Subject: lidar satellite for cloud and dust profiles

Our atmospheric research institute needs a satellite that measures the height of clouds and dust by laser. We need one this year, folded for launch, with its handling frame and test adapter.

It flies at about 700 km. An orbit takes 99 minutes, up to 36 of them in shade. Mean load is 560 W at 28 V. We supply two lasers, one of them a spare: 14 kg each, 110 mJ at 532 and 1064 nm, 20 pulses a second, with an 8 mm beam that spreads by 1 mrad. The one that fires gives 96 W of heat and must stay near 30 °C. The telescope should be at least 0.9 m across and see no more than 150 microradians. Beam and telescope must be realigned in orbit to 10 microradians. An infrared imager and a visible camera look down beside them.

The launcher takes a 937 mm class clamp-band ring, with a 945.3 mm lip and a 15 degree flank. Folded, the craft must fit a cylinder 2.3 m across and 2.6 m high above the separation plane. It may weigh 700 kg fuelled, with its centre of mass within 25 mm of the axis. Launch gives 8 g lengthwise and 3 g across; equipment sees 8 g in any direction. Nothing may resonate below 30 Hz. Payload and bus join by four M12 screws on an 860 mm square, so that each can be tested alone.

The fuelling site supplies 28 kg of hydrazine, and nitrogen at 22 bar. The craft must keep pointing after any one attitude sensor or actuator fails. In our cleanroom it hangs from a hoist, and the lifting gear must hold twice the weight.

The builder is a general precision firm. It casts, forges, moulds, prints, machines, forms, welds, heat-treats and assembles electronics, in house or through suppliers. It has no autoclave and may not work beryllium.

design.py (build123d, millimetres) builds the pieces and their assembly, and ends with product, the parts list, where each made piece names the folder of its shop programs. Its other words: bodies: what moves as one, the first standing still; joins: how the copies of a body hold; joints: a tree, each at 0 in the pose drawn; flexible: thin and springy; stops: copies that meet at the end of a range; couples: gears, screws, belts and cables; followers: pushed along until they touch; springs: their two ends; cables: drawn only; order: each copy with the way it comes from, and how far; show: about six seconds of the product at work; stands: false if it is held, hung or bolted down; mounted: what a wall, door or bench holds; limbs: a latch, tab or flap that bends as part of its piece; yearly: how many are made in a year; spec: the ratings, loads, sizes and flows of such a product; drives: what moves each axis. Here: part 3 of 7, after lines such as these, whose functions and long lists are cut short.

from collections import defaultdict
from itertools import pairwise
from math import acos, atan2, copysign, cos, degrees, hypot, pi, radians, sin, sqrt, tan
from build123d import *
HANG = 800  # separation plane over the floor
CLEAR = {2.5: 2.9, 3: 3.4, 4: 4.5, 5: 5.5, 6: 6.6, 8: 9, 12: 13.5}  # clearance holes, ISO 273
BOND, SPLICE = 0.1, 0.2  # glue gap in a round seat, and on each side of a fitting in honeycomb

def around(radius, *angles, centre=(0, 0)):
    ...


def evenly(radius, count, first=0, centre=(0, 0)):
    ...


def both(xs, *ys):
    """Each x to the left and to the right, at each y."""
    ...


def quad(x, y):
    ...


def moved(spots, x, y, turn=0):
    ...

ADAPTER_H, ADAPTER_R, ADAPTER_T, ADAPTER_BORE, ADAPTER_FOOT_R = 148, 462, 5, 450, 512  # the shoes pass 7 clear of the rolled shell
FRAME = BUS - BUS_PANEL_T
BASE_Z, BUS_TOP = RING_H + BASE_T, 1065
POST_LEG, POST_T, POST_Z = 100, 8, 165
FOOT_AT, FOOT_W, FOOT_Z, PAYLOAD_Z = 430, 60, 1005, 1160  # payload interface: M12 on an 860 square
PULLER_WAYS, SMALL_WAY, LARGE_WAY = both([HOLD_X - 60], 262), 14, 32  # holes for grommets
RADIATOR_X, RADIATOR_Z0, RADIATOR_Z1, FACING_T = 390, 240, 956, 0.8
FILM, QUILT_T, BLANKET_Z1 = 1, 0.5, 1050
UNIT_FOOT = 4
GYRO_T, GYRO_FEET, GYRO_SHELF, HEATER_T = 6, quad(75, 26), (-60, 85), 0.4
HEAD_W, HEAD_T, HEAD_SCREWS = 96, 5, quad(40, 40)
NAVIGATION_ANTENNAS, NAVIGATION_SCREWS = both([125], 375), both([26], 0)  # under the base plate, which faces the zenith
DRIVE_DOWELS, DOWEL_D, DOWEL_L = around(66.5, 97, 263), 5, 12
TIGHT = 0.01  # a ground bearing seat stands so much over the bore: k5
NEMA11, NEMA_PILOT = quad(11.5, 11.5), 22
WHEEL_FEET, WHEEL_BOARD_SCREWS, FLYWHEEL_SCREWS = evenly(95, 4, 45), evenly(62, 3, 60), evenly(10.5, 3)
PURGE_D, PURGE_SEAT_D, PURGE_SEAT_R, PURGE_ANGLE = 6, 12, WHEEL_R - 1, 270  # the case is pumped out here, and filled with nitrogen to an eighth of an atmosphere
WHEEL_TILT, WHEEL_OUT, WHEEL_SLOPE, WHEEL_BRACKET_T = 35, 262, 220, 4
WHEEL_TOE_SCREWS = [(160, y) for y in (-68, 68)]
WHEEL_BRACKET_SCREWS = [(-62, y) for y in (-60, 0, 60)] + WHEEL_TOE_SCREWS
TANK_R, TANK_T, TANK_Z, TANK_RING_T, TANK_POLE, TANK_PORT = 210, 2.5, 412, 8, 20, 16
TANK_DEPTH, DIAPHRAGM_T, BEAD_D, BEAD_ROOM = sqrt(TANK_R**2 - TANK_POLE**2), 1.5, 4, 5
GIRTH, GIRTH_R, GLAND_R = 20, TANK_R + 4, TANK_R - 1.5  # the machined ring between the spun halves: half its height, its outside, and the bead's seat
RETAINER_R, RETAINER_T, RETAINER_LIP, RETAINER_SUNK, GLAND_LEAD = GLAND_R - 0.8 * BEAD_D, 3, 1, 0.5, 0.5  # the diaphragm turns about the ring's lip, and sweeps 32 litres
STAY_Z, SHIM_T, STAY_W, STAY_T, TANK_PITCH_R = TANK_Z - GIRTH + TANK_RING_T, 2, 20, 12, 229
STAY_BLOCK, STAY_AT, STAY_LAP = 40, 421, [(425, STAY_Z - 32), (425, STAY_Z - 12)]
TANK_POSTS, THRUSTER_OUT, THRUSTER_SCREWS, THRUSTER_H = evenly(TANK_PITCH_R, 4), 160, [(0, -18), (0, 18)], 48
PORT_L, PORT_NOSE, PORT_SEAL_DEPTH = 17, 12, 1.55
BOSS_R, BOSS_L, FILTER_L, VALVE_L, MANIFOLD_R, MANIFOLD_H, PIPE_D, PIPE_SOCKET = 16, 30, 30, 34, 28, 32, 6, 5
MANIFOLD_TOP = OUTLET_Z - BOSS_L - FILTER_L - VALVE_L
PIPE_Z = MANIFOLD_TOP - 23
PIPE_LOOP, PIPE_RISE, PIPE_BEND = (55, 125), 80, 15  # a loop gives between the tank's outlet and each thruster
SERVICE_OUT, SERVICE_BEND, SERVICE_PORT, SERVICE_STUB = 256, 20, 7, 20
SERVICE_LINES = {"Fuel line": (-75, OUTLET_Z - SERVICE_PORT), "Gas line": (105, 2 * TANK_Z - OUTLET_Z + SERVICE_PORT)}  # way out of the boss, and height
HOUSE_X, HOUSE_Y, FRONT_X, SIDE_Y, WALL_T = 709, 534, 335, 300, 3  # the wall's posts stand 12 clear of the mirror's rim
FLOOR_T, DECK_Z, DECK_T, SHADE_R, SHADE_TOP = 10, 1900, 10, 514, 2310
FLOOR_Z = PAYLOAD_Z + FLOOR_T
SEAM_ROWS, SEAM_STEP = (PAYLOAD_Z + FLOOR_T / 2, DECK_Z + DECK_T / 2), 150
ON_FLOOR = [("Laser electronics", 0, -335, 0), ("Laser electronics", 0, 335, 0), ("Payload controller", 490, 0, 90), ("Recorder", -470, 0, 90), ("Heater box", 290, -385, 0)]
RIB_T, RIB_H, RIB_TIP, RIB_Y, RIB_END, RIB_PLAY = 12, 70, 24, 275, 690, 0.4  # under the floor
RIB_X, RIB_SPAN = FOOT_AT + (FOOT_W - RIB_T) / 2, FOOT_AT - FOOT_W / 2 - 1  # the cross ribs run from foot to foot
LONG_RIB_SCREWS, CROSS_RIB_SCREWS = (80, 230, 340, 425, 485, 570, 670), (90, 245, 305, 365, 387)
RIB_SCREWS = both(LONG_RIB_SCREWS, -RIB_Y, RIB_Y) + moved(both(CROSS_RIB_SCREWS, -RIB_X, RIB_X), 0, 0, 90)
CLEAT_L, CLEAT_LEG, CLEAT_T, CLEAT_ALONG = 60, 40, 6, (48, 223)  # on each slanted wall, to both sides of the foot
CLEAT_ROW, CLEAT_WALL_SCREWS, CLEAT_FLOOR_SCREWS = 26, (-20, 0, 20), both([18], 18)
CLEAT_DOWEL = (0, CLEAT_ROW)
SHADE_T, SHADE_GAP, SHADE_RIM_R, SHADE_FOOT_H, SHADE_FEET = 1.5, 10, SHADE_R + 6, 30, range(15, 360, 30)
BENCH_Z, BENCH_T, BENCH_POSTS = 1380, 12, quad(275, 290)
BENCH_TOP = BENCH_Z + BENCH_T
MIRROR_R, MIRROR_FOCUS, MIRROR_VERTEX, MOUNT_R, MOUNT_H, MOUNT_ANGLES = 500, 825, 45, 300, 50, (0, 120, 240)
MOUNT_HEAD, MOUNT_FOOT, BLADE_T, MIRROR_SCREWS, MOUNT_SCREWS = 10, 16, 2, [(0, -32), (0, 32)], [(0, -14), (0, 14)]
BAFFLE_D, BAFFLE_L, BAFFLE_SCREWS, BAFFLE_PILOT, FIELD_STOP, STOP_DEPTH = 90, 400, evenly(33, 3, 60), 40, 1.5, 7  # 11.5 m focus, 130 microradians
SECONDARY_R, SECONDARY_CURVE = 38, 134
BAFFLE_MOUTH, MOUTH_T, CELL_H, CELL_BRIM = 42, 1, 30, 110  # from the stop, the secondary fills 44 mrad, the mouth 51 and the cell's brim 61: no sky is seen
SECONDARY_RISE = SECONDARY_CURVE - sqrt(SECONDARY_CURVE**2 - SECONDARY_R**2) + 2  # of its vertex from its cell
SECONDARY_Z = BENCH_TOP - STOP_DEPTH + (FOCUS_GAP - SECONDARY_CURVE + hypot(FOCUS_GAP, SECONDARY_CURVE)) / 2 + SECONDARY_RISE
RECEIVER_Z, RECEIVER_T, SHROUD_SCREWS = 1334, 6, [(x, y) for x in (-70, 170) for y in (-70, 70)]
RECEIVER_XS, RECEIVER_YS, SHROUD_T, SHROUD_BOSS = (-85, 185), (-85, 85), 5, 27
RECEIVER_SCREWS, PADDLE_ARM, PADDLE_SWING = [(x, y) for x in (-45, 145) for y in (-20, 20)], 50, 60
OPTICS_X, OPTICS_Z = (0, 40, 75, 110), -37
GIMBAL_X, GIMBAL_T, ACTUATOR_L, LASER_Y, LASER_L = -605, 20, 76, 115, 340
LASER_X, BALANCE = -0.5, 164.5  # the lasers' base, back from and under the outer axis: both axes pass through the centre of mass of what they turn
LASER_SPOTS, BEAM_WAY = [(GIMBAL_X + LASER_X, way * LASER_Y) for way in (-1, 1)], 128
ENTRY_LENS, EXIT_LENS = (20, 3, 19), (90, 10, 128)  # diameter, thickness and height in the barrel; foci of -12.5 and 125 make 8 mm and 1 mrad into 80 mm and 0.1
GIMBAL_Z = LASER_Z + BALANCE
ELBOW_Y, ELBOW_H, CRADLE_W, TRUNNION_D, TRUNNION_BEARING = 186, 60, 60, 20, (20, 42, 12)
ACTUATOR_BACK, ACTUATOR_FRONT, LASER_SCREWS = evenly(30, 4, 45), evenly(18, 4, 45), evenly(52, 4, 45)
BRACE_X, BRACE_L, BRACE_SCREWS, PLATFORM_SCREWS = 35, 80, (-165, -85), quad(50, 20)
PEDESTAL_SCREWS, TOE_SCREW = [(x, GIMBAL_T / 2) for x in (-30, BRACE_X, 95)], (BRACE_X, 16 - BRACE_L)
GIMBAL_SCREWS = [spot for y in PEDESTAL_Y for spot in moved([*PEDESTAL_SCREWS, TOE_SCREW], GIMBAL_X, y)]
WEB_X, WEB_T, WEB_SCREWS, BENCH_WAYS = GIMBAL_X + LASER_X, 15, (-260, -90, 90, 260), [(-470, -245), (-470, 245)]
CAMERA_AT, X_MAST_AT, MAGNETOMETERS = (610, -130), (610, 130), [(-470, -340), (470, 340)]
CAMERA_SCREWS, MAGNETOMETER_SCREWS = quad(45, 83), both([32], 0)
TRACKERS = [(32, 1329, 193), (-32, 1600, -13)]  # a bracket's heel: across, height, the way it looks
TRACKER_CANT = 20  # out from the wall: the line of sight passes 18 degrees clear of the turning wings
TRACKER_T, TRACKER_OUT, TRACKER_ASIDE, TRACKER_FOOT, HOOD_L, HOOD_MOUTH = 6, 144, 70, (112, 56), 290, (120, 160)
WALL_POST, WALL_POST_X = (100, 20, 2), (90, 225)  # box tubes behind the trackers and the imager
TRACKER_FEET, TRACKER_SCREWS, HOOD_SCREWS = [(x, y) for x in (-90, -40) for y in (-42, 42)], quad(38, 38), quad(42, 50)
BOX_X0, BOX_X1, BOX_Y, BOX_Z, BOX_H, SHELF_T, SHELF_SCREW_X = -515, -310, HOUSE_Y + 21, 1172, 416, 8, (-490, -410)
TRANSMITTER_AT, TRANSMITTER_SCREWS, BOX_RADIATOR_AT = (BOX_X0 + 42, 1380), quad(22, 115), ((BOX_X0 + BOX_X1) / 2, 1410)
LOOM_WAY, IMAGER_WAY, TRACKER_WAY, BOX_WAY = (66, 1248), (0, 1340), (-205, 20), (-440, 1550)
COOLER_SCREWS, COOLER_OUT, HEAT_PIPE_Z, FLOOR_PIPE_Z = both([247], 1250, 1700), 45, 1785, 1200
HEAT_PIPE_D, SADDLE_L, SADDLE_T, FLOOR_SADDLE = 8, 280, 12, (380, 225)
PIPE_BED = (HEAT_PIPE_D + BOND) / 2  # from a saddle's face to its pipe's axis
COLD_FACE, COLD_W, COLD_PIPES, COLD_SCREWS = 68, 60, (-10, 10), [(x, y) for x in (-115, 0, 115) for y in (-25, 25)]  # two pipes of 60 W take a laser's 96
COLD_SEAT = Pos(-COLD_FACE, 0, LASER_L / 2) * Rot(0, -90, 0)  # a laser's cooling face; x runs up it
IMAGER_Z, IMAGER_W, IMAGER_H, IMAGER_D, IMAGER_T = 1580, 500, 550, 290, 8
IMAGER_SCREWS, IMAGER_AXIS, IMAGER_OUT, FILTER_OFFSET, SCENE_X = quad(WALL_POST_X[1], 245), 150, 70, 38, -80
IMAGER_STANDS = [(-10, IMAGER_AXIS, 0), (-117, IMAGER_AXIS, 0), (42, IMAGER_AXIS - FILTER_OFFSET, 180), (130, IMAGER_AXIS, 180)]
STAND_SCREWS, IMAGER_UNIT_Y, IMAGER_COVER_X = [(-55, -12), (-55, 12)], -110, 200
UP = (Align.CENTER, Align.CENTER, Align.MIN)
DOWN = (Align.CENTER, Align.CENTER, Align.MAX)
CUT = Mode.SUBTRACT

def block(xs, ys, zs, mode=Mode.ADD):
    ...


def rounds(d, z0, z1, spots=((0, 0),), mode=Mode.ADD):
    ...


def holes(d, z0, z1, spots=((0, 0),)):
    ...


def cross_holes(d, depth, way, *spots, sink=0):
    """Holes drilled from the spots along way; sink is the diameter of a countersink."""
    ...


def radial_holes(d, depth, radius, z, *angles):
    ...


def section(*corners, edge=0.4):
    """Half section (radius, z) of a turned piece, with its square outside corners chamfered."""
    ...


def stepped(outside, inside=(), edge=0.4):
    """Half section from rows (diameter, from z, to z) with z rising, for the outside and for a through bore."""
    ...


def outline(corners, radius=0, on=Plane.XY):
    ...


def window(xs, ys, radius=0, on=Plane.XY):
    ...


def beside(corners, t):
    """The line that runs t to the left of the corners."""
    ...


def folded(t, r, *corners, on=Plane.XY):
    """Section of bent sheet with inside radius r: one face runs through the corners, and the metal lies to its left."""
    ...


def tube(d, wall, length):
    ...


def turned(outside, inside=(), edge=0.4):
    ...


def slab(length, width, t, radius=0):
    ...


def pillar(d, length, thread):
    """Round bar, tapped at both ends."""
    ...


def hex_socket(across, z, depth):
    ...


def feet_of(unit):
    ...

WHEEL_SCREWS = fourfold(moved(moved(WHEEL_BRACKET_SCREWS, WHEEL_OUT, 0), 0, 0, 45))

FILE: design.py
def make_purge_plug():  # with an O-ring captive under its head
    with BuildPart() as plug:
        revolve(stepped([(PURGE_D, -10, 0), (PURGE_SEAT_D - 1, 0, 4)]), Axis.Z)
        extrude(hex_socket(4, 4, 3), 3, mode=CUT)
    return plug.part


WHEEL_SEAT = Rot(0, -WHEEL_TILT, 0) * Pos(WHEEL_SLOPE / 2, 0, WHEEL_BRACKET_T)


def make_wheel_bracket():
    x, z = around(WHEEL_SLOPE, WHEEL_TILT)[0]
    normal = (Rot(0, -WHEEL_TILT, 0) * Pos(0, 0, 1)).position
    with BuildPart() as bracket:
        extrude(folded(WHEEL_BRACKET_T, 5, (-76, 0), (0, 0), (x, z), (x, WHEEL_BRACKET_T), (x - 32, WHEEL_BRACKET_T), on=Plane.XZ), 82, both=True)
        holes(CLEAR[6], 0, WHEEL_BRACKET_T, WHEEL_BRACKET_SCREWS)
        cross_holes(CLEAR[5], WHEEL_BRACKET_T, -normal, *[(WHEEL_SEAT * Pos(spot)).position for spot in WHEEL_FEET])
        cross_holes(90, WHEEL_BRACKET_T, -normal, WHEEL_SEAT.position)
        cross_holes(18, WHEEL_BRACKET_T, (1, 0, 0), *[(x, v, 50) for u, v in WHEEL_FEET if u > 0])  # for the driver, as are the next
        cross_holes(16, WHEEL_BRACKET_T, normal, *[(u + 1.5, v, (u + 1.5) * tan(radians(WHEEL_TILT))) for u, v in WHEEL_TOE_SCREWS])
    return bracket.part


# ---------------------------------------------------------------- propulsion
def make_tank_half():  # welded onto a flat land of the tank's ring, so it needs no fit; 93 MPa at 22 bar, and 132 where spinning thins it most
    with BuildPart() as half:
        with BuildSketch(Plane.XZ):
            with BuildLine():
                inner = RadiusArc((TANK_POLE, TANK_DEPTH), (sqrt(TANK_R**2 - GIRTH**2), GIRTH), TANK_R)
                outer = RadiusArc((TANK_POLE, TANK_DEPTH + TANK_T), (sqrt((TANK_R + TANK_T)**2 - GIRTH**2), GIRTH), TANK_R + TANK_T)
                Line(inner @ 1, outer @ 1)
                Polyline(inner @ 0, (TANK_PORT / 2, TANK_DEPTH), (TANK_PORT / 2, TANK_DEPTH + TANK_T), outer @ 0)
            make_face()
        revolve(axis=Axis.Z)
    return half.part


def make_diaphragm():
    neck, ball = RETAINER_R + BOND, TANK_R - BOND - DIAPHRAGM_T
    with BuildPart() as diaphragm:
        with BuildSketch(Plane.XZ):
            with BuildLine():
                outer, inner = (RadiusArc((neck + t, -sqrt((ball + t)**2 - (neck + t)**2)), (TANK_POLE, -sqrt((ball + t)**2 - TANK_POLE**2)), ball + t) for t in (DIAPHRAGM_T, 0))
                Polyline(outer @ 0, (neck + DIAPHRAGM_T, 0), (neck, 0), inner @ 0)
                Polyline(outer @ 1, (0, (outer @ 1).Y), (0, (inner @ 1).Y), inner @ 1)
            make_face()
            with Locations(((GLAND_R + RETAINER_R) / 2, 0)):
                Circle(BEAD_D / 2)
        revolve(axis=Axis.Z)
    return diaphragm.part


def make_diaphragm_ring():  # its collar is pressed into the tank's ring down to a shoulder, and closes the bead's groove; its skirt squeezes the bead by a fifth
    bore, collar, half, low, high = RETAINER_R - RETAINER_T, TANK_R + 0.05, BEAD_ROOM / 2, -GIRTH - RETAINER_SUNK, GIRTH - RETAINER_SUNK
    with BuildPart() as ring:
        revolve(section((bore, low), (RETAINER_R, low), (RETAINER_R, half), (collar - GLAND_LEAD, half), (collar, half + GLAND_LEAD), (collar, high), (bore, high), edge=0), Axis.Z)
        fillet(ring.edges().group_by(Axis.Z)[0], RETAINER_LIP)
    return ring.part


def make_tank_ring():  # the tank's girth, with its flange and the bead's groove, which lies clear of both welds
    ledge, rim, under, half = RETAINER_R + DIAPHRAGM_T + 2 * BOND, TANK_PITCH_R + 13, TANK_RING_T - GIRTH, BEAD_ROOM / 2
    with BuildPart() as ring:
        revolve(section((ledge, -GIRTH), (rim, -GIRTH), (rim, under), (GIRTH_R, under), (GIRTH_R, GIRTH), (TANK_R, GIRTH), (TANK_R, half),
                        (GLAND_R + GLAND_LEAD, half), (GLAND_R, half - GLAND_LEAD), (GLAND_R, -half), (ledge, -half), edge=0), Axis.Z)
        holes(CLEAR[8], -GIRTH, under, evenly(TANK_PITCH_R, 8))
    return ring.part


def make_tank_stay():  # from the tank's ring to a corner post
    ends = [(TANK_PITCH_R, 0), (STAY_AT * sqrt(2), 0)]
    with BuildPart() as stay:
        block((ends[0][0] - 11, ends[1][0] + 11), (-STAY_W / 2, STAY_W / 2), (0, STAY_T))
        holes(CLEAR[8], 0, STAY_T, ends)
    return stay.part


def make_stay_block():  # in a post's corner, which is at the origin
    inner = FRAME - POST_T
    with BuildPart() as seat:
        block((0, STAY_BLOCK), (0, STAY_BLOCK), (STAY_Z - 44, STAY_Z))
        holes(8, STAY_Z - 20, STAY_Z, [(inner - STAY_AT, inner - STAY_AT)])
        for along, way in ((Vector(1, 0, 0), (0, 1, 0)), (Vector(0, 1, 0), (1, 0, 0))):
            cross_holes(6, 16, way, *[along * (inner - x) + (0, 0, z) for x, z in STAY_LAP])
    return seat.part


def make_tank_heater():
    with BuildPart() as heater:
        with BuildSketch(Plane.XZ):
            with BuildLine():
                inner, outer = (CenterArc((0, 0), TANK_R + TANK_T + gap, 20, 18) for gap in (0.02, HEATER_T))
                Line(inner @ 0, outer @ 0)
                Line(inner @ 1, outer @ 1)
            make_face()
        revolve(axis=Axis.Z)
    return heater.part

def make_base_blanket():
    with BuildPart() as blanket:
        rounds(2 * ADAPTER_BORE - 4, 0, FILM)
        holes(50, 0, FILM, evenly(THRUSTER_OUT, 4) + around(SERVICE_OUT, *[angle for angle, _ in SERVICE_LINES.values()]))
        holes(16, 0, FILM, TANK_POSTS)
        holes(8, 0, FILM, WHEEL_SCREWS)
        holes(70, 0, FILM, NAVIGATION_ANTENNAS)
    return blanket.part


def pipe_sockets(radius, depth, z, *angles):
    """Drilled seats for pipes, with passages on to the axis."""
    radial_holes(PIPE_D + 0.1, depth, radius, z, *angles)
    with Locations(*[Location(Plane((x, y, z), z_dir=(-x, -y, 0))) for x, y in around(radius - depth, *angles)]):
        Cone(PIPE_D / 2 + 0.05, 0, 1.8, align=UP, mode=CUT)
    radial_holes(4, radius, radius, z, *angles)


def make_tank_boss():  # an M10 port on the axis, with a recess for an EPDM O-ring 10 x 2, and a pipe's seat at the side
    with BuildPart() as boss:
        revolve(stepped([(TANK_PORT - 0.2, -TANK_T, 0), (2 * BOSS_R, 0, BOSS_L)], edge=0.3), Axis.Z)
        for d, depth in ((4, BOSS_L + TANK_T), (10, PORT_L), (15, PORT_SEAL_DEPTH)):
            holes(d, BOSS_L - depth, BOSS_L)
        pipe_sockets(BOSS_R, PIPE_SOCKET, SERVICE_PORT, 0)
    return boss.part


def make_tank_post():
    return pillar(18, STAY_Z - TANK_RING_T - SHIM_T - BASE_Z, 8)


def make_line_unit(d, length):  # filter or latch valve: M10 male above, female below
    with BuildPart() as unit:
        revolve(stepped([(d, -length, 0), (10, 0, PORT_NOSE)], [(10, -length, PORT_L - length), (4, PORT_L - length, PORT_NOSE)]), Axis.Z)
    return unit.part


def make_port_unit(d, length):  # transducer or plug with an M10 nose
    with BuildPart() as unit:
        revolve(stepped([(10, -PORT_NOSE, 0), (d, 0, length)]), Axis.Z)
        holes(3, -PORT_NOSE, length / 2)
    return unit.part


def bent_tube(d, wall, radius, corners):
    """A tube that sets out along x, and stays in the plane of x and z."""
    with BuildPart() as line:
        with BuildLine(Plane.XZ) as path:
            FilletPolyline(*corners, radius=radius)
        with BuildSketch(Plane.YZ.offset(corners[0][0])):
            Circle(d / 2)
            Circle(d / 2 - wall, mode=CUT)
        sweep(path=path.wire())
    return line.part


def service_path(name, short=0):
    return [(BOSS_R - PIPE_SOCKET + short, 0), (SERVICE_OUT, 0), (SERVICE_OUT, BASE_Z + SERVICE_STUB - PIPE_SOCKET - SERVICE_LINES[name][1] + short)]


def pipe_path(short=0):
    near, far = PIPE_LOOP
    return [(MANIFOLD_R - 8 + short, 0), (near, 0), (near, PIPE_RISE), (far, PIPE_RISE), (far, 0), (THRUSTER_OUT - 8 - short, 0)]


def make_service_line(name):  # from a boss of the tank to its fill valve
    return bent_tube(PIPE_D, 1, SERVICE_BEND, service_path(name))


def make_line_heater(radius, corners):
    return bent_tube(PIPE_D + 1.2, 0.55, radius, corners)


def make_fill_valve():  # a weld stub above its flange, and the capped coupling below
    with BuildPart() as valve:
        revolve(stepped([(19, -48, -30), (16, -30, 0), (12, 0, SERVICE_STUB)]), Axis.Z)
        extrude(window((-13, 13), (-24, 24), 4), 7)
        holes(4, 0, 7, THRUSTER_SCREWS)
        holes(4, -20, SERVICE_STUB)
        holes(PIPE_D + 0.1, SERVICE_STUB - PIPE_SOCKET, SERVICE_STUB)
    return valve.part


def make_manifold():
    bore_z = PIPE_Z - MANIFOLD_TOP
    with BuildPart() as manifold:
        revolve(stepped([(2 * MANIFOLD_R, -MANIFOLD_H, 0)]), Axis.Z)
        holes(10, -PORT_L, 0)
        holes(4, bore_z, 0)
        pipe_sockets(MANIFOLD_R, 8, bore_z, 0, 90, 180, 270)
        radial_holes(4, MANIFOLD_R, MANIFOLD_R, bore_z, 45)
        radial_holes(10, PORT_L, MANIFOLD_R, bore_z, 45)
    return manifold.part


def make_pipe():
    return bent_tube(PIPE_D, 1, PIPE_BEND, pipe_path())


def make_thruster():  # dual-seat valve above the flange; heat barrier, catalyst bed and nozzle below it
    inlet = PIPE_Z - BASE_Z
    with BuildPart() as thruster:
        revolve(section((0, THRUSTER_H), (13, THRUSTER_H), (13, 0), (4, 0), (4, -22), (8, -24), (8, -46), (2, -52), (4.2, -62), (3.5, -62), (0.5, -51), (3.35, -46), (3.35, -26), (0.5, -24), (0.5, inlet), (0, inlet), edge=0), Axis.Z)
        extrude(window((-13, 13), (-24, 24), 4), 7)
        holes(1, 0, inlet)
        holes(4, 0, 7, THRUSTER_SCREWS)
        radial_holes(PIPE_D + 0.1, 5, 13, inlet, 180)
        radial_holes(2, 13, 13, inlet, 180)
    return thruster.part


HALF_WALL = [(-HOUSE_X, -0.1), (-HOUSE_X, -SIDE_Y), (-FRONT_X, -HOUSE_Y), (FRONT_X, -HOUSE_Y), (HOUSE_X, -SIDE_Y), (HOUSE_X, -0.1)]
WALL_GAP = 2  # between the halves of the wall, under the blanket
WALL_BEND, FLANK_IN = 20, Vector(HOUSE_Y - SIDE_Y, HOUSE_X - FRONT_X).normalized()
WALL_SCREWS = [[spot for x, z, turn in TRACKERS for spot in moved(TRACKER_FEET, x, z, turn)], moved(IMAGER_SCREWS, 0, IMAGER_Z)]


def seam(inset):
    """Where the front half of the wall is screwed to floor and deck: points so far inside its face, each with the way in."""
    spots = []
    for (a, b), steps in zip(pairwise(map(Vector, HALF_WALL)), ([0], [-SEAM_STEP, SEAM_STEP], [], [-SEAM_STEP, SEAM_STEP], [0])):
        along = (b - a).normalized()
        inward = Vector(-along.Y, along.X)
        spots += [((a + b) / 2 + along * step + inward * inset, inward) for step in steps]
    return spots


def seam_holes(t):
    for spot, inward in seam(WALL_T):
        for half in (1, -1):
            cross_holes(4, 11, inward * half, spot * half + (0, 0, t / 2))
    for half in (1, -1):
        cross_holes(4, 12, (0, half, 0), *[(x, half * (WALL_T - HOUSE_Y), t / 2) for x, _ in both(WALL_POST_X, 0)])


def octagon():
    front = [(p.X, p.Y) for p in beside(HALF_WALL, WALL_T)[1:-1]]
    return outline(front + moved(front, 0, 0, 180), WALL_BEND)


SHELVES = (BOX_Z, BOX_Z + BOX_H - SHELF_T)


def shelf_screws(z):
    return [Vector(x, wall_y(x), z + SHELF_T / 2) for x in SHELF_SCREW_X]


POST_SCREWS = both(WALL_POST_X, *SEAM_ROWS)


def cleat_seat(way, along):
    """In the corner between the floor and a slanted face of the front half: x runs along the wall, and y inward."""
    turn = way * degrees(atan2(FLANK_IN.X, FLANK_IN.Y))
    return Pos(way * FRONT_X, -HOUSE_Y, FLOOR_Z) * Rot(0, 0, turn) * Pos(way * along, WALL_T, 0)


CLEATS = [cleat_seat(way, along) for along in CLEAT_ALONG for way in (-1, 1)]
CLEAT_HEADS = [seat * Pos(x, -WALL_T, CLEAT_ROW) * Rot(90, 0, 0) for seat in CLEATS for x in CLEAT_WALL_SCREWS]


def under_cleats(spots):
    front = [tuple((seat * Pos(spot)).position)[:2] for seat in CLEATS for spot in spots]
    return front + moved(front, 0, 0, 180)


def wall_layer(k, t, inset, bend, cooler_d, seam_d):
    """Half k of the housing's wall or blanket: 0 the front, 1 the back."""
    with BuildPart() as wall:
        extrude(folded(t, bend, *beside(HALF_WALL, inset), on=Plane.XY.offset(PAYLOAD_Z)), DECK_Z + DECK_T - PAYLOAD_Z)
        for way, z, reach in zip((1, -1) if k else (-1, 1), (HEAT_PIPE_Z, FLOOR_PIPE_Z), (LASER_Y + 22, 14)):
            cross_holes(cooler_d, 10, (-way, 0, 0), *[(way * (HOUSE_X + 3), y, height) for y, height in COOLER_SCREWS if y < 0])
            block((way * (HOUSE_X - 5), way * (HOUSE_X + 5)), (-reach, 1), (z - 9, z + 9), CUT)  # open to the seam, for the heat pipes
        for spot, inward in seam(-2):
            cross_holes(seam_d, 10, inward, *[spot + (0, 0, z) for z in SEAM_ROWS])
        x, z = IMAGER_WAY if k else LOOM_WAY
        cross_holes(LARGE_WAY, 10, (0, 1, 0), (x, -HOUSE_Y - 3, z))
        if k == 0:  # for the leads of the trackers and the transmitter
            cross_holes(SMALL_WAY, 10, (0, 1, 0), *[(u, -HOUSE_Y - 3, v) for tracker in TRACKERS for u, v in moved([TRACKER_WAY], *tracker)])
            cross_holes(SMALL_WAY, 10, FLANK_IN, Vector(BOX_WAY[0], wall_y(BOX_WAY[0]), BOX_WAY[1]) - 2 * FLANK_IN)
            cross_holes(CLEAR[4], 10, FLANK_IN, *[spot - 2 * FLANK_IN for z in SHELVES for spot in shelf_screws(z)])
    return wall.part


def make_payload_wall(k):
    with BuildPart() as wall:
        add(wall_layer(k, WALL_T, 0, WALL_BEND, 3, CLEAR[4]))
        block((-HOUSE_X, HOUSE_X), (-WALL_GAP / 2, 0), (PAYLOAD_Z, DECK_Z + DECK_T), CUT)
        cross_holes(CLEAR[5], WALL_T, (0, 1, 0), *[(x, -HOUSE_Y, z) for x, z in WALL_SCREWS[k]])
        cross_holes(CLEAR[4], WALL_T, (0, 1, 0), *[(x, -HOUSE_Y, z) for x, z in POST_SCREWS], sink=9)
        for head in CLEAT_HEADS:
            cross_holes(CLEAR[4], WALL_T, -Plane(head).z_dir, head.position, sink=9)
    return wall.part


def make_payload_blanket(k):  # the trackers' brackets, the imager and the heads of the seams' screws stand on the metal, through windows
    length, half = TRACKER_FOOT
    windows = [moved(quad(IMAGER_W / 2 + 4, IMAGER_H / 2 + 6), 0, IMAGER_Z)] if k else [moved(moved(quad(length / 2 + 1, half + 1), -length / 2, 0), *tracker) for tracker in TRACKERS]
    with BuildPart() as blanket:
        add(wall_layer(k, FILM, -FILM, WALL_BEND + WALL_T, CLEAR[3], 8))
        for a, b, c, d in windows:
            extrude(outline([a, b, d, c], on=Plane.XZ.offset(HOUSE_Y)), FILM, mode=CUT)
        for x, z in POST_SCREWS:
            block((x - 6, x + 6), (-HOUSE_Y - FILM, -HOUSE_Y), (z - 6, z + 6), CUT)
    return blanket.part


def make_wall_post(k):  # bonded to the wall, from floor to deck; the screws go in through its back
    width, depth, wall = WALL_POST
    screws = [(x - copysign(WALL_POST_X[k], x), z) for x, z in WALL_SCREWS[k] if x > 0 or k == 0]
    with BuildPart() as post:
        block((-width / 2, width / 2), (FLOOR_Z + 1, DECK_Z - 1), (-depth, 0))
        block((wall - width / 2, width / 2 - wall), (FLOOR_Z, DECK_Z), (wall - depth, -wall), CUT)
        holes(CLEAR[5], -wall, 0, screws)
        holes(12, -depth, wall - depth, screws)
        if k == 0:
            holes(LARGE_WAY, -depth, 0, moved([LOOM_WAY], -WALL_POST_X[0], 0))
    return post.part


def make_payload_floor():
    with BuildPart() as floor:
        extrude(octagon(), FLOOR_T)
        extrude(window((-300, 300), (-200, 200), 40), FLOOR_T, mode=CUT)
        holes(CLEAR[12], 0, FLOOR_T, quad(FOOT_AT, FOOT_AT))
        holes(CLEAR[8], 0, FLOOR_T, BENCH_POSTS + [(WEB_X, y) for y in WEB_SCREWS])
        holes(5, 0, FLOOR_T, [spot for unit, *place in ON_FLOOR for spot in moved(feet_of(unit), *place)])
        cross_holes(CLEAR[6], FLOOR_T, (0, 0, -1), *[(x, y, FLOOR_T) for x, y in RIB_SCREWS], sink=13.5)
        holes(6, 0, FLOOR_T, under_cleats(CLEAT_FLOOR_SCREWS))
        holes(DOWEL_D, 0, FLOOR_T, under_cleats([CLEAT_DOWEL]))
        seam_holes(FLOOR_T)
    return floor.part


def make_long_rib():  # under the bench's posts and the lasers' web; it is halved over the cross ribs
    knee, lap = RIB_X + 20, (RIB_T + RIB_PLAY) / 2
    side = [(knee, -RIB_H), (RIB_END, -RIB_TIP), (RIB_END, 0)]
    with BuildPart() as rib:
        extrude(outline(side + [(-x, y) for x, y in side[::-1]]), RIB_T / 2, both=True)
        for x in (-RIB_X, RIB_X):
            block((x - lap, x + lap), (-RIB_H, -RIB_H / 2), (-RIB_T, RIB_T), CUT)
        holes(36, -RIB_T, RIB_T, both([28, 128, 182], -RIB_H / 2))
        cross_holes(6, 16, (0, -1, 0), *[(x, 0, 0) for x, _ in both(LONG_RIB_SCREWS, 0)])
    return rib.part


def make_cross_rib():  # carries the long ribs to the feet; the floor closes its notches
    lap = (RIB_T + RIB_PLAY) / 2
    with BuildPart() as rib:
        block((-RIB_SPAN, RIB_SPAN), (-RIB_H, 0), (-RIB_T / 2, RIB_T / 2))
        for x in (-RIB_Y, RIB_Y):
            block((x - lap, x + lap), (-RIB_H / 2, 0), (-RIB_T, RIB_T), CUT)
        cross_holes(6, 16, (0, -1, 0), *[(x, 0, 0) for x, _ in both(CROSS_RIB_SCREWS, 0)])
    return rib.part


def make_wall_cleat():  # the wall stands on the floor by it; it is bonded to the wall while it is dowelled in place
    with BuildPart() as cleat:
        block((-CLEAT_L / 2, CLEAT_L / 2), (0, CLEAT_LEG), (0, CLEAT_T))
        block((-CLEAT_L / 2, CLEAT_L / 2), (0, CLEAT_T), (0, CLEAT_LEG))
        cross_holes(4, CLEAT_T, (0, 1, 0), *[(x, 0, CLEAT_ROW) for x in CLEAT_WALL_SCREWS])
        holes(CLEAR[6], 0, CLEAT_T, CLEAT_FLOOR_SCREWS)
        holes(DOWEL_D + 0.02, 0, CLEAT_T, [CLEAT_DOWEL])
    return cleat.part


def make_payload_deck():
    with BuildPart() as deck:
        extrude(octagon(), DECK_T)
        holes(2 * MIRROR_R + 16, 0, DECK_T)
        holes(BEAM_WAY, 0, DECK_T, LASER_SPOTS)
        holes(16, 0, DECK_T, [CAMERA_AT, X_MAST_AT, *MAGNETOMETERS])
        holes(4, 0, DECK_T, moved(CAMERA_SCREWS, *CAMERA_AT) + [spot for at in MAGNETOMETERS for spot in moved(MAGNETOMETER_SCREWS, *at)])
        holes(CLEAR[4], 0, DECK_T, moved(HEAD_SCREWS, *X_MAST_AT))
        seam_holes(DECK_T)
    return deck.part


def make_sunshade():
    return tube(2 * (SHADE_R + SHADE_T), SHADE_T, SHADE_TOP - DECK_Z - DECK_T - SHADE_GAP)


def make_shade_foot():  # keeps the deck's warmth from the shade, which looks at space
    with BuildPart() as foot:
        block((MIRROR_R + 8, SHADE_RIM_R - 0.5), (-15, 15), (0, SHADE_FOOT_H))
        holes(2 * (SHADE_R + SHADE_T) + BOND, SHADE_GAP, SHADE_FOOT_H)
    return foot.part


def make_shade_blanket():
    return tube(2 * (SHADE_RIM_R + QUILT_T), QUILT_T, SHADE_TOP + 2 - DECK_Z - DECK_T)


def make_deck_blanket():
    with BuildPart() as blanket:
        extrude(octagon(), QUILT_T)
        holes(2 * SHADE_RIM_R + 2, 0, QUILT_T)
        holes(BEAM_WAY, 0, QUILT_T, LASER_SPOTS)
        for (x, y), (u, v) in zip([CAMERA_AT, X_MAST_AT, *MAGNETOMETERS], [(62, 93), (50, 50), (42, 24), (42, 24)]):
            extrude(window((x - u, x + u), (y - v, y + v), 5), QUILT_T, mode=CUT)
    return blanket.part


def make_shade_rim():
    return tube(2 * SHADE_RIM_R, SHADE_RIM_R - MIRROR_R, 2)


def on_mounts(spots):
    return [spot for angle in MOUNT_ANGLES for spot in moved(moved(spots, MOUNT_R, 0), 0, 0, angle)]


def make_bench():
    with BuildPart() as bench:
        with BuildSketch() as plan:
            Circle(430)
            with Locations((GIMBAL_X + 145, 0)):
                Rectangle(400, 620)
            fillet(plan.vertices(), 20)
        extrude(amount=BENCH_T)
        holes(150, 0, BENCH_T, around(290, 60, 300) + around(320, 90, 270))
        holes(40, 0, BENCH_T, BENCH_WAYS)
        holes(20, 0, BENCH_T)
        holes(CLEAR[8], 0, BENCH_T, BENCH_POSTS + GIMBAL_SCREWS + [(WEB_X, y) for y in WEB_SCREWS])
        holes(CLEAR[6], 0, BENCH_T, on_mounts(MOUNT_SCREWS))
        holes(DOWEL_D + 0.02, 0, BENCH_T, on_mounts([(0, 0)]))
        holes(5, 0, BENCH_T, SHROUD_SCREWS)
        holes(CLEAR[5], 0, BENCH_T, BAFFLE_SCREWS)
    return bench.part


def make_bench_web():  # carries the bench right under the lasers
    half, height = WEB_SCREWS[-1] + 30, BENCH_Z - FLOOR_Z
    with BuildPart() as web:
        block((-half, half), (0, height), (-WEB_T / 2, WEB_T / 2))
        holes(120, -WEB_T, WEB_T, [(x, height / 2) for x in (-175, 0, 175)])
        cross_holes(8, 20, (0, 1, 0), *[(x, 0, 0) for x in WEB_SCREWS])
        cross_holes(8, 20, (0, -1, 0), *[(x, height, 0) for x in WEB_SCREWS])
    return web.part


def make_bench_post():
    return pillar(25, BENCH_Z - FLOOR_Z, 8)


def make_mirror_mount():  # its blade gives along x, toward the mirror's axis, as the bench grows; dowels place both its ends
    head = MOUNT_H - MOUNT_HEAD
    with BuildPart() as mount:
        block((-10, 10), (-22, 22), (0, MOUNT_FOOT))
        block((-BLADE_T / 2, BLADE_T / 2), (-22, 22), (MOUNT_FOOT, head))
        block((-10, 10), (-40, 40), (head, MOUNT_H))
        holes(CLEAR[6], head, MOUNT_H, MIRROR_SCREWS)
        holes(6, 0, MOUNT_FOOT - 3, MOUNT_SCREWS)
        holes(DOWEL_D, 0, 7)
        holes(DOWEL_D, MOUNT_H - 7, MOUNT_H)
    return mount.part


def make_primary_mirror():
    def face(r, under=0):
        return r, MIRROR_VERTEX + r * r / (4 * MIRROR_FOCUS) - under
    hole = BAFFLE_D / 2 + 10
    with BuildPart() as mirror:
        with BuildSketch(Plane.XZ):
            with BuildLine():
                front, back = (ThreePointArc(*[face(r, under) for r in (hole, 300, MIRROR_R)]) for under in (0, 10))
                Line(front @ 0, back @ 0)
                Line(front @ 1, back @ 1)
            make_face()
        revolve(axis=Axis.Z)
        revolve(section((MOUNT_R - 10, 0), (MOUNT_R + 10, 0), face(MOUNT_R + 10, 5), face(MOUNT_R - 10, 5), edge=0), Axis.Z)
        for k in range(12):
            rib = [(hole + 1, 0), (300, 0), face(MIRROR_R - 5, 20), *[face(r, 6) for r in (MIRROR_R - 5, 400, 300, 180, hole + 1)]]
            extrude(outline(rib, on=Plane.XZ.rotated((0, 0, 30 * k + 15))), 3, both=True)
        holes(6, 0, 14, on_mounts(MIRROR_SCREWS))
        holes(DOWEL_D + 0.02, 0, 8, on_mounts([(0, 0)]))
    return mirror.part


def make_baffle():  # the tower is of a steel that grows with heat as the beryllium mirror does
    return tube(BAFFLE_D, 2, BAFFLE_L)


def make_baffle_stop():  # welded into the baffle's mouth
    d = BAFFLE_D - 4 - BOND
    return tube(d, (d - BAFFLE_MOUTH) / 2, MOUTH_T)


def make_baffle_foot():  # welded into the baffle
    with BuildPart() as foot:
        revolve(stepped([(BAFFLE_D - 4 - BOND, 0, 20)], [(BAFFLE_PILOT, 0, 20)]), Axis.Z)
        holes(5, 0, 15, BAFFLE_SCREWS)
    return foot.part


def make_focus_shim():  # under the tower; lapped to set the focus on the field stop
    with BuildPart() as shim:
        add(tube(BAFFLE_D, (BAFFLE_D - BAFFLE_PILOT - 1) / 2, SHIM_T))
        holes(CLEAR[5], 0, SHIM_T, BAFFLE_SCREWS)
    return shim.part


def make_vane():  # three of them carry the secondary mirror; their shoulders set its cell's height over the baffle
    rim = BENCH_TOP + SHIM_T + BAFFLE_L
    with BuildPart() as vane:
        block((BAFFLE_D / 2, BAFFLE_D / 2 + 24), (rim - 100, SECONDARY_Z + CELL_H - 5), (-2, 2))
        block((BAFFLE_D / 2 - 3, BAFFLE_D / 2), (rim, SECONDARY_Z), (-2, 2))
        extrude(window((0, BAFFLE_D / 2 + 3), (rim + 10, SECONDARY_Z - 10), 2), 2, both=True, mode=CUT)  # lets the mirror in
    return vane.part


def make_secondary_cell():
    with BuildPart() as cell:
        rounds(BAFFLE_D, 0, CELL_H)
        rounds(CELL_BRIM, CELL_H - 2, CELL_H)
        holes(2 * SECONDARY_R + BOND, 0, 10)
    return cell.part


def make_secondary_mirror():
    with BuildPart() as mirror:
        with BuildSketch(Plane.XZ):
            with BuildLine():
                Polyline((2, -SECONDARY_RISE), (0, -SECONDARY_RISE), (0, 10), (SECONDARY_R, 10), (SECONDARY_R, -2))
                RadiusArc((SECONDARY_R, -2), (2, -SECONDARY_RISE), SECONDARY_CURVE)
            make_face()
        revolve(axis=Axis.Z)
    return mirror.part


def make_field_stop():  # its collar centres the tower
    return turned([(19.97, -STOP_DEPTH - 1, 0), (BAFFLE_PILOT - 0.03, 0, 8)], [(FIELD_STOP, -STOP_DEPTH - 1, 1 - STOP_DEPTH), (10, 1 - STOP_DEPTH, 8)], edge=0.3)


PADDLE_AXES = [(0, PADDLE_ARM), (0, -PADDLE_ARM)]


def make_receiver_plate():
    with BuildPart() as plate:
        extrude(window(RECEIVER_XS, RECEIVER_YS, 10), RECEIVER_T)
        holes(25 + BOND, 0, RECEIVER_T)
        holes(NEMA_PILOT + 0.3, 0, RECEIVER_T, PADDLE_AXES)
        holes(CLEAR[2.5], 0, RECEIVER_T, [spot for axis in PADDLE_AXES for spot in moved(NEMA11, *axis)])
        holes(CLEAR[4], 0, RECEIVER_T, RECEIVER_SCREWS)
        holes(CLEAR[5], 0, RECEIVER_T, SHROUD_SCREWS)
    return plate.part


def make_receiver_shroud():  # walls in the room between bench and plate, so that light gets in only by the field stop
    height, (x0, x1), (y0, y1) = BENCH_Z - RECEIVER_Z - RECEIVER_T, RECEIVER_XS, RECEIVER_YS
    with BuildPart() as shroud:
        extrude(window(RECEIVER_XS, RECEIVER_YS, 10), height)
        for u, v in ((SHROUD_T, SHROUD_BOSS), (SHROUD_BOSS, SHROUD_T)):
            extrude(window((x0 + u, x1 - u), (y0 + v, y1 - v), 10), height, mode=CUT)
        holes(CLEAR[5], 0, height, SHROUD_SCREWS)
    return shroud.part


DETECTOR_PORTS = [((OPTICS_X[1], 32, OPTICS_Z), (0, 1, 0)), ((OPTICS_X[3], -32, OPTICS_Z), (0, -1, 0)), ((155, 0, OPTICS_Z), (1, 0, 0))]


def make_receiver_block():
    with BuildPart() as body:
        block((-55, 155), (-32, 32), (-60, 0))
        extrude(window((-32, 134), (-24, 24), 10), OPTICS_Z - 15, mode=CUT)
        holes(4, -12, 0, RECEIVER_SCREWS)
        for spot, out in DETECTOR_PORTS:
            cross_holes(22, 24, -Vector(out), spot)
    return body.part


def make_optic_cube():  # fold prism, dichroic, etalon or polariser
    return slab(30, 30, 30)


def make_lens(d, t):
    return turned([(d, 0, t)], edge=0.3)


def make_detector(d, length):  # with a 22 mm nose
    return turned([(22 - BOND, -3, 0), (d, 0, length), (10, length, length + 8)])


def make_paddle(window_d):  # the shutter, or with a window the depolariser's carrier
    with BuildPart() as paddle:
        with BuildSketch():
            with Locations((PADDLE_ARM / 2 + 3.5, 0)):
                SlotOverall(PADDLE_ARM + 23, 28)
        extrude(amount=3)
        rounds(14, 3, 11)
        holes(5, 0, 11)
        radial_holes(3, 7, 7, 7, 180)
        if window_d:
            holes(window_d + BOND, 0, 3, [(PADDLE_ARM, 0)])
    return paddle.part


def make_actuator_case():  # stepper, planetary and strain wave gear, crossed roller bearing and encoder in one: 6 microradians a step
    with BuildPart() as case:
        revolve(stepped([(80, 0, ACTUATOR_L - 6)], edge=1), Axis.Z)
        holes(56.1, ACTUATOR_L - 18, ACTUATOR_L)
        holes(5, 0, 12, ACTUATOR_BACK)
    return case.part


def make_actuator_output():
    with BuildPart() as output:
        rounds(56, ACTUATOR_L - 17.9, ACTUATOR_L)
        holes(5, ACTUATOR_L - 12, ACTUATOR_L, ACTUATOR_FRONT)
    return output.part


def make_gimbal_pedestal():  # carries the outer actuator, or the idle end's bearing; the outer axis is y
    base, (_, seat, width) = BENCH_TOP - GIMBAL_Z, TRUNNION_BEARING
    with BuildPart() as pedestal:
        extrude(outline([(-45, base), (110, base), (110, base + 30), (45, 45), (-45, 45)], on=Plane.XZ), -GIMBAL_T)
        cross_holes(seat, width, (0, -1, 0), (0, GIMBAL_T, 0))
        cross_holes(seat - 5, GIMBAL_T, (0, 1, 0), (0, 0, 0))
        cross_holes(CLEAR[5], GIMBAL_T, (0, 1, 0), *[(x, 0, z) for x, z in ACTUATOR_BACK])
        cross_holes(CLEAR[8], GIMBAL_T, (0, 1, 0), *[(BRACE_X, 0, z) for z in BRACE_SCREWS])
        holes(8, base, base + 20, PEDESTAL_SCREWS)
    return pedestal.part


def make_pedestal_brace():
    base, top = BENCH_TOP - GIMBAL_Z, BRACE_SCREWS[1] + 20
    with BuildPart() as brace:
        extrude(outline([(-BRACE_L, base), (0, base), (0, top), (-24, top), (-BRACE_L, base + 26)], on=Plane.YZ.offset(BRACE_X)), GIMBAL_T / 2, both=True)
        cross_holes(8, 20, (0, -1, 0), *[(BRACE_X, 0, z) for z in BRACE_SCREWS])
        holes(8, base, base + 20, [TOE_SCREW])
    return brace.part


def make_gimbal_elbow():  # reaches round both lasers, and carries the inner actuator between them
    back, end = LASER_X + ACTUATOR_L, ELBOW_Y + GIMBAL_T
    with BuildPart() as frame:
        extrude(window((-30, back + GIMBAL_T), (-end, end), 6), ELBOW_H / 2, both=True)
        extrude(window((-60, back), (-ELBOW_Y, ELBOW_Y), 12), ELBOW_H, both=True, mode=CUT)
        cross_holes(CLEAR[5], GIMBAL_T, (1, 0, 0), *[(back, y, z) for y, z in ACTUATOR_BACK])
        cross_holes(CLEAR[5], GIMBAL_T, (0, 1, 0), *[(x, ELBOW_Y, z) for x, z in ACTUATOR_FRONT])
        cross_holes(TRUNNION_D, GIMBAL_T, (0, -1, 0), (0, -ELBOW_Y, 0))
    return frame.part


def make_gimbal_pin():  # pressed into the elbow, with a seat for BEARING 6004
    return turned([(26, -3, 0), (TRUNNION_D + 0.04, 0, GIMBAL_T), (TRUNNION_D + TIGHT, GIMBAL_T + 1, GIMBAL_T + 16)], edge=0.5)


def make_gimbal_cradle():  # hangs the platform from the inner actuator, whose axis is x
    with BuildPart() as cradle:
        with BuildSketch(Plane.XZ) as side:
            waist = [(0, -52), (-GIMBAL_T, -32)]
            Polygon((-65, -BALANCE), (65, -BALANCE), (65, 20 - BALANCE), waist[0], (0, 30), (-GIMBAL_T, 30), waist[1], (-65, 20 - BALANCE), align=None)
            fillet([side.vertices().sort_by_distance((*corner, 0))[0] for corner in waist], 12)
            with Locations((0, 50 - BALANCE)):
                Circle(27, mode=CUT)
        extrude(amount=CRADLE_W / 2, both=True)
        cross_holes(CLEAR[5], GIMBAL_T, (-1, 0, 0), *[(0, y, z) for y, z in ACTUATOR_FRONT])
        holes(8, -BALANCE, 22 - BALANCE, PLATFORM_SCREWS)
    return cradle.part


def make_laser_platform():
    with BuildPart() as plate:
        extrude(window((-72, 72), (-LASER_Y - 68, LASER_Y + 68), 30), GIMBAL_T)
        holes(CLEAR[5], 0, GIMBAL_T, moved(LASER_SCREWS, 0, LASER_Y) + moved(LASER_SCREWS, 0, -LASER_Y))
        holes(CLEAR[8], 0, GIMBAL_T, PLATFORM_SCREWS)
    return plate.part


def make_laser():  # in its sealed canister, whose flat side takes the heat of the pump diodes and the slab
    with BuildPart() as laser:
        revolve(stepped([(134, 0, 20), (126, 20, LASER_L - 20), (134, LASER_L - 20, LASER_L), (50, LASER_L, LASER_L + 10)], edge=2), Axis.Z)
        with Locations(COLD_SEAT):
            Box(SADDLE_L, COLD_W, 20, align=DOWN)
        holes(5, 0, 12, LASER_SCREWS)
        cross_holes(4, 10, (1, 0, 0), *[(COLD_SEAT * Pos(spot)).position for spot in COLD_SCREWS])
    return laser.part


def make_laser_saddle():  # clamps the warm ends of two heat pipes to a laser's cooling face
    with BuildPart() as saddle:
        Box(SADDLE_L, COLD_W, SADDLE_T, align=UP)
        with Locations(*[(0, y) for y in COLD_PIPES]):
            Box(SADDLE_L, 2 * PIPE_BED, 2 * PIPE_BED, align=UP, mode=CUT)
        holes(CLEAR[4], 0, SADDLE_T, COLD_SCREWS)
    return saddle.part


def make_expander_barrel():  # a Galilean telescope, with no focus inside it
    nose, small, large = 25 + BOND / 2, (ENTRY_LENS[0] + BOND) / 2, (EXIT_LENS[0] + BOND) / 2
    low, high = ENTRY_LENS[2] + ENTRY_LENS[1], EXIT_LENS[2]
    with BuildPart() as barrel:
        revolve(section((nose, 0), (34, 0), (34, 16), (50, 110), (50, 140), (large, 140), (large, high), (43, high), (43, 110), (nose, low + 3), (0, low + 3),
                        (0, low), (small, low), (small, 16), (nose, 16)), Axis.Z)
        holes(ENTRY_LENS[0] - 4, low, high)
    return barrel.part


def make_wide_field_camera():
    with BuildPart() as camera:
        extrude(window((-60, 60), (-75, 75), 8), 120)
        extrude(window((-60, 60), (-91, 91), 8), UNIT_FOOT)
        holes(CLEAR[4], 0, UNIT_FOOT, CAMERA_SCREWS)
        revolve(stepped([(60, 120, 170), (76, 170, 210)], [(40, 120, 170), (70, 170, 210)]), Axis.Z)
    return camera.part

def make_x_band_antenna():  # a helix under a radome, in choke rings that lift its gain toward the Earth's limb; its socket is underneath
    with BuildPart() as aerial:
        add(slab(HEAD_W, HEAD_W, HEAD_T, 8))
        for d in (90, 66, 42):
            rounds(d, HEAD_T, HEAD_T + 9)
            holes(d - 3, HEAD_T, HEAD_T + 9)
        revolve(stepped([(8, -10, 0), (22, 0, 48)], edge=1), Axis.Z)
        holes(CLEAR[4], 0, HEAD_T, HEAD_SCREWS)
    return aerial.part


def make_magnetometer():
    with BuildPart() as box:
        add(slab(80, 45, 35, 4))
        holes(CLEAR[4], 0, 35, MAGNETOMETER_SCREWS)
    return box.part


TRACKER_FACE = Plane((0, 0, 0), x_dir=(0, 1, 0), z_dir=(cos(radians(TRACKER_CANT)), 0, sin(radians(TRACKER_CANT))))  # z is the line of sight
TRACKER_SEAT = Location(TRACKER_FACE) * Pos(TRACKER_ASIDE, TRACKER_OUT, 0) * Rot(0, 0, -90)


def make_tracker_bracket():
    (length, half), tall, wide = TRACKER_FOOT, TRACKER_OUT + 56, TRACKER_ASIDE + 56
    top = TRACKER_FACE.from_local_coords((0, tall, 0))
    with BuildPart() as bracket:
        extrude(folded(TRACKER_T, 8, (-length, 0), (0, 0), (top.X, top.Z), on=Plane.XZ.offset(half)), -half - wide)
        for corners in ([(half, -20), (wide, -20), (wide, TRACKER_OUT - 56), (half, 48)], [(-half, 60), (0, tall), (-half, tall)]):
            extrude(outline(corners, on=TRACKER_FACE), -2 * length, mode=CUT)
        holes(5, 0, TRACKER_T, TRACKER_FEET)
        cross_holes(56, TRACKER_T, -TRACKER_FACE.z_dir, TRACKER_SEAT.position)
        cross_holes(CLEAR[4], TRACKER_T, -TRACKER_FACE.z_dir, *[(TRACKER_SEAT * Pos(spot)).position for spot in TRACKER_SCREWS])
    return bracket.part


def make_tracker_gusset():  # welded into the bracket, beside the tracker
    low, high = (TRACKER_FACE.from_local_coords((0, out, -TRACKER_T)) for out in (24, TRACKER_OUT + 40))
    with BuildPart() as gusset:
        extrude(outline([(4 - TRACKER_FOOT[0], TRACKER_T), (-24, TRACKER_T), (low.X, low.Z), (high.X, high.Z), (high.X - 12, high.Z - 4)]), TRACKER_T / 2, both=True)
    return gusset.part


def make_star_tracker():
    with BuildPart() as tracker:
        extrude(window((-52, 52), (-52, 52), 10), -105)
        rounds(54, 0, 30)
        holes(4, -10, 0, TRACKER_SCREWS)
    return tracker.part


def make_tracker_hood():  # baffle and blanket in one
    wide, high = HOOD_MOUTH[0] / 2, HOOD_MOUTH[1] / 2
    with BuildPart() as hood:
        loft([window((-55, 55), (-55, 55), 8), window((-wide, wide), (-high, high), 8, Plane.XY.offset(HOOD_L))])
        loft([window((-48, 48), (-48, 48), 6), window((-52.5, 52.5), (-52.5, 52.5), 6, Plane.XY.offset(10)),
              window((3 - wide, wide - 3), (3.5 - high, high - 3.5), 6, Plane.XY.offset(HOOD_L - 10))], ruled=True, mode=CUT)
        holes(HOOD_MOUTH[0] - 12, HOOD_L - 12, HOOD_L)
        holes(7 + BOND, HOOD_L - 10, HOOD_L, HOOD_SCREWS)
    return hood.part


def make_hood_cover():
    with BuildPart() as cover:
        add(slab(*HOOD_MOUTH, 4, 8))
        holes(CLEAR[5], 0, 4, HOOD_SCREWS)
    return cover.part


def make_cover_screw():  # M5, turned by hand
    return turned([(5, -12, -1.6), (3.9, -1.6, 0), (12, 0, 6), (7, 6, 24)], edge=0.5)


def wall_y(x):
    """The blanket's outside, on the front half's slanted face."""
    a, b = beside(HALF_WALL, -FILM)[1:3]
    return a.Y + (b.Y - a.Y) * (x - a.X) / (b.X - a.X)


def make_transmitter_cover():
    with BuildPart() as cover:
        extrude(folded(2, 3, (BOX_X0, wall_y(BOX_X0 + 2)), (BOX_X0, -BOX_Y), (BOX_X1, -BOX_Y), (BOX_X1, -HOUSE_Y - FILM)), BOX_H)
        cross_holes(CLEAR[4], 2, (0, 1, 0), *[(x, -BOX_Y, z - BOX_Z) for x, z in moved(TRANSMITTER_SCREWS, *TRANSMITTER_AT)])
    return cover.part


def make_transmitter_shelf():  # closes the cover above and below
    with BuildPart() as shelf:
        x0, x1, y = BOX_X0 + 2, -FRONT_X - 10, 2 - BOX_Y
        extrude(outline([(x0, wall_y(x0)), (x0, y + 4), (x0 + 4, y), (x1, y), (x1, wall_y(x1))]), SHELF_T)
        cross_holes(4, 11, -FLANK_IN, *shelf_screws(0))
    return shelf.part


def make_transmitter_radiator():
    with BuildPart() as sheet:
        add(slab(BOX_X1 - BOX_X0 - 20, 340, FACING_T, 6))
        holes(CLEAR[4], 0, FACING_T, moved(TRANSMITTER_SCREWS, TRANSMITTER_AT[0] - BOX_RADIATOR_AT[0], TRANSMITTER_AT[1] - BOX_RADIATOR_AT[1]))
    return sheet.part


def make_transmitter():
    with BuildPart() as box:
        add(slab(64, 260, 60, 4))
        holes(4, 0, 10, TRANSMITTER_SCREWS)
    return box.part


def make_laser_radiator():
    x = COOLER_SCREWS[1][0]
    with BuildPart() as radiator:
        extrude(folded(3, 4, (-x - 18, 0), (28 - x, 0), (28 - x, COOLER_OUT), (x - 28, COOLER_OUT), (x - 28, 0), (x + 18, 0), on=Plane.XZ.offset(-1800)), 1800 - PAYLOAD_Z)
        holes(CLEAR[3], 0, 3, COOLER_SCREWS)
    return radiator.part


def make_pipe_saddle():  # beds a heat pipe on the floor or on a radiator
    with BuildPart() as saddle:
        Box(SADDLE_L, 25, SADDLE_T, align=UP)
        Box(SADDLE_L, 2 * PIPE_BED, 2 * PIPE_BED, align=UP, mode=CUT)
    return saddle.part


def make_heat_pipe_end():  # evaporator or condenser of a flexible heat pipe; the bellows between the two is among the cables
    with BuildPart() as end:
        with Locations(Location((0, 0, PIPE_BED), (0, 90, 0))):
            Cylinder(HEAT_PIPE_D / 2, SADDLE_L)
    return end.part


def make_imager_plate():
    with BuildPart() as plate:
        Box(IMAGER_W, IMAGER_H, IMAGER_T, align=UP)
        holes(5, 0, IMAGER_T, IMAGER_SCREWS + moved(feet_of("Imager electronics"), 0, IMAGER_UNIT_Y))
        holes(4, 0, IMAGER_T, [spot for stand in IMAGER_STANDS for spot in moved(STAND_SCREWS, *stand)])
        holes(LARGE_WAY, 0, IMAGER_T, moved([IMAGER_WAY], 0, -IMAGER_Z))
        for way in (-1, 1):
            cross_holes(3, 9, (0, -way, 0), *[(x, y, IMAGER_T / 2) for x, y in both([IMAGER_COVER_X], way * IMAGER_H / 2)])
    return plate.part


def make_imager_cover():  # with the windows to the Earth and to space
    y = IMAGER_H / 2 + 2
    with BuildPart() as cover:
        extrude(folded(2, 3, (y, 0), (y, IMAGER_D), (-y, IMAGER_D), (-y, 0), on=Plane.YZ), IMAGER_W / 2, both=True)
        holes(70, IMAGER_D - 2, IMAGER_D, [(SCENE_X, IMAGER_AXIS)])
        cross_holes(70, 2, (0, -1, 0), (SCENE_X, y, IMAGER_T + IMAGER_OUT))
        cross_holes(CLEAR[3], 2 * y, (0, -1, 0), *[(u, v, IMAGER_T / 2) for u, v in both([IMAGER_COVER_X], y)])
    return cover.part


def make_imager_side():
    return slab(IMAGER_D, IMAGER_H + 4, 2, 5)


def make_imager_stand():  # carries a NEMA 11 motor, the lens or the detector
    with BuildPart() as stand:
        extrude(folded(3, 4, (-65, 0), (0, 0), (0, IMAGER_OUT + 22), on=Plane.XZ), 22, both=True)
        holes(CLEAR[4], 0, 3, STAND_SCREWS)
        cross_holes(NEMA_PILOT, 3, (-1, 0, 0), (0, 0, IMAGER_OUT))
        cross_holes(CLEAR[2.5], 3, (-1, 0, 0), *[(0, u, IMAGER_OUT + v) for u, v in NEMA11])
    return stand.part


def make_scene_mirror():  # a polished 45 degree face, on the motor's shaft
    with BuildPart() as mirror:
        extrude(outline([(-18, 0), (18, 0), (18, 14), (-18, 50)], on=Plane.XZ), 18, both=True)
        holes(5, 0, 15)
        radial_holes(4, 18, 18, 7, 0)
    return mirror.part


def make_filter_wheel():
    with BuildPart() as wheel:
        revolve(stepped([(16, 0, 8), (110, 8, 12)], [(5, 0, 12)]), Axis.Z)
        holes(22, 8, 12, evenly(FILTER_OFFSET, 3, 90))
        radial_holes(3, 8, 8, 4, 0)
    return wheel.part


# ---------------------------------------------------------------- where each copy goes, in the order of assembly
PLACES, BODIES, JOINS = defaultdict(list), defaultdict(list, bus=[]), []
JOINTS, STOPS, SPRINGS, LIMBS, FOLLOWERS, COUPLES, DRIVES, CABLES = [], [], [], [], [], [], [], []
CRAFT = Pos(0, 0, HANG)
FLIP = Rot(180, 0, 0)
X, Y, Z = Vector(1, 0, 0), Vector(0, 1, 0), Vector(0, 0, 1)


def point(frame, *spot):
    return [round(v, 4) for v in (frame * Pos(*spot or (0, 0, 0))).position]


def heading(frame, way=Z):
    return [round(v, 6) + 0.0 for v in (frame * Pos(way)).position - frame.position]


def face(k, out):
    """Side k of the craft, so far out from its axis: x runs along it, y up and z outward."""
    return CRAFT * Rot(0, 0, 90 * k) * Pos(0, -out, 0) * Rot(90, 0, 0)


def on(frame, z, spots, turn=Location()):
    return [frame * Pos(x, y, z) * turn for x, y in spots]


def radial(frame, radius, z, *angles):
    return [frame * Rot(0, 0, a) * Pos(radius, 0, z) * Rot(0, 90, 0) for a in angles]
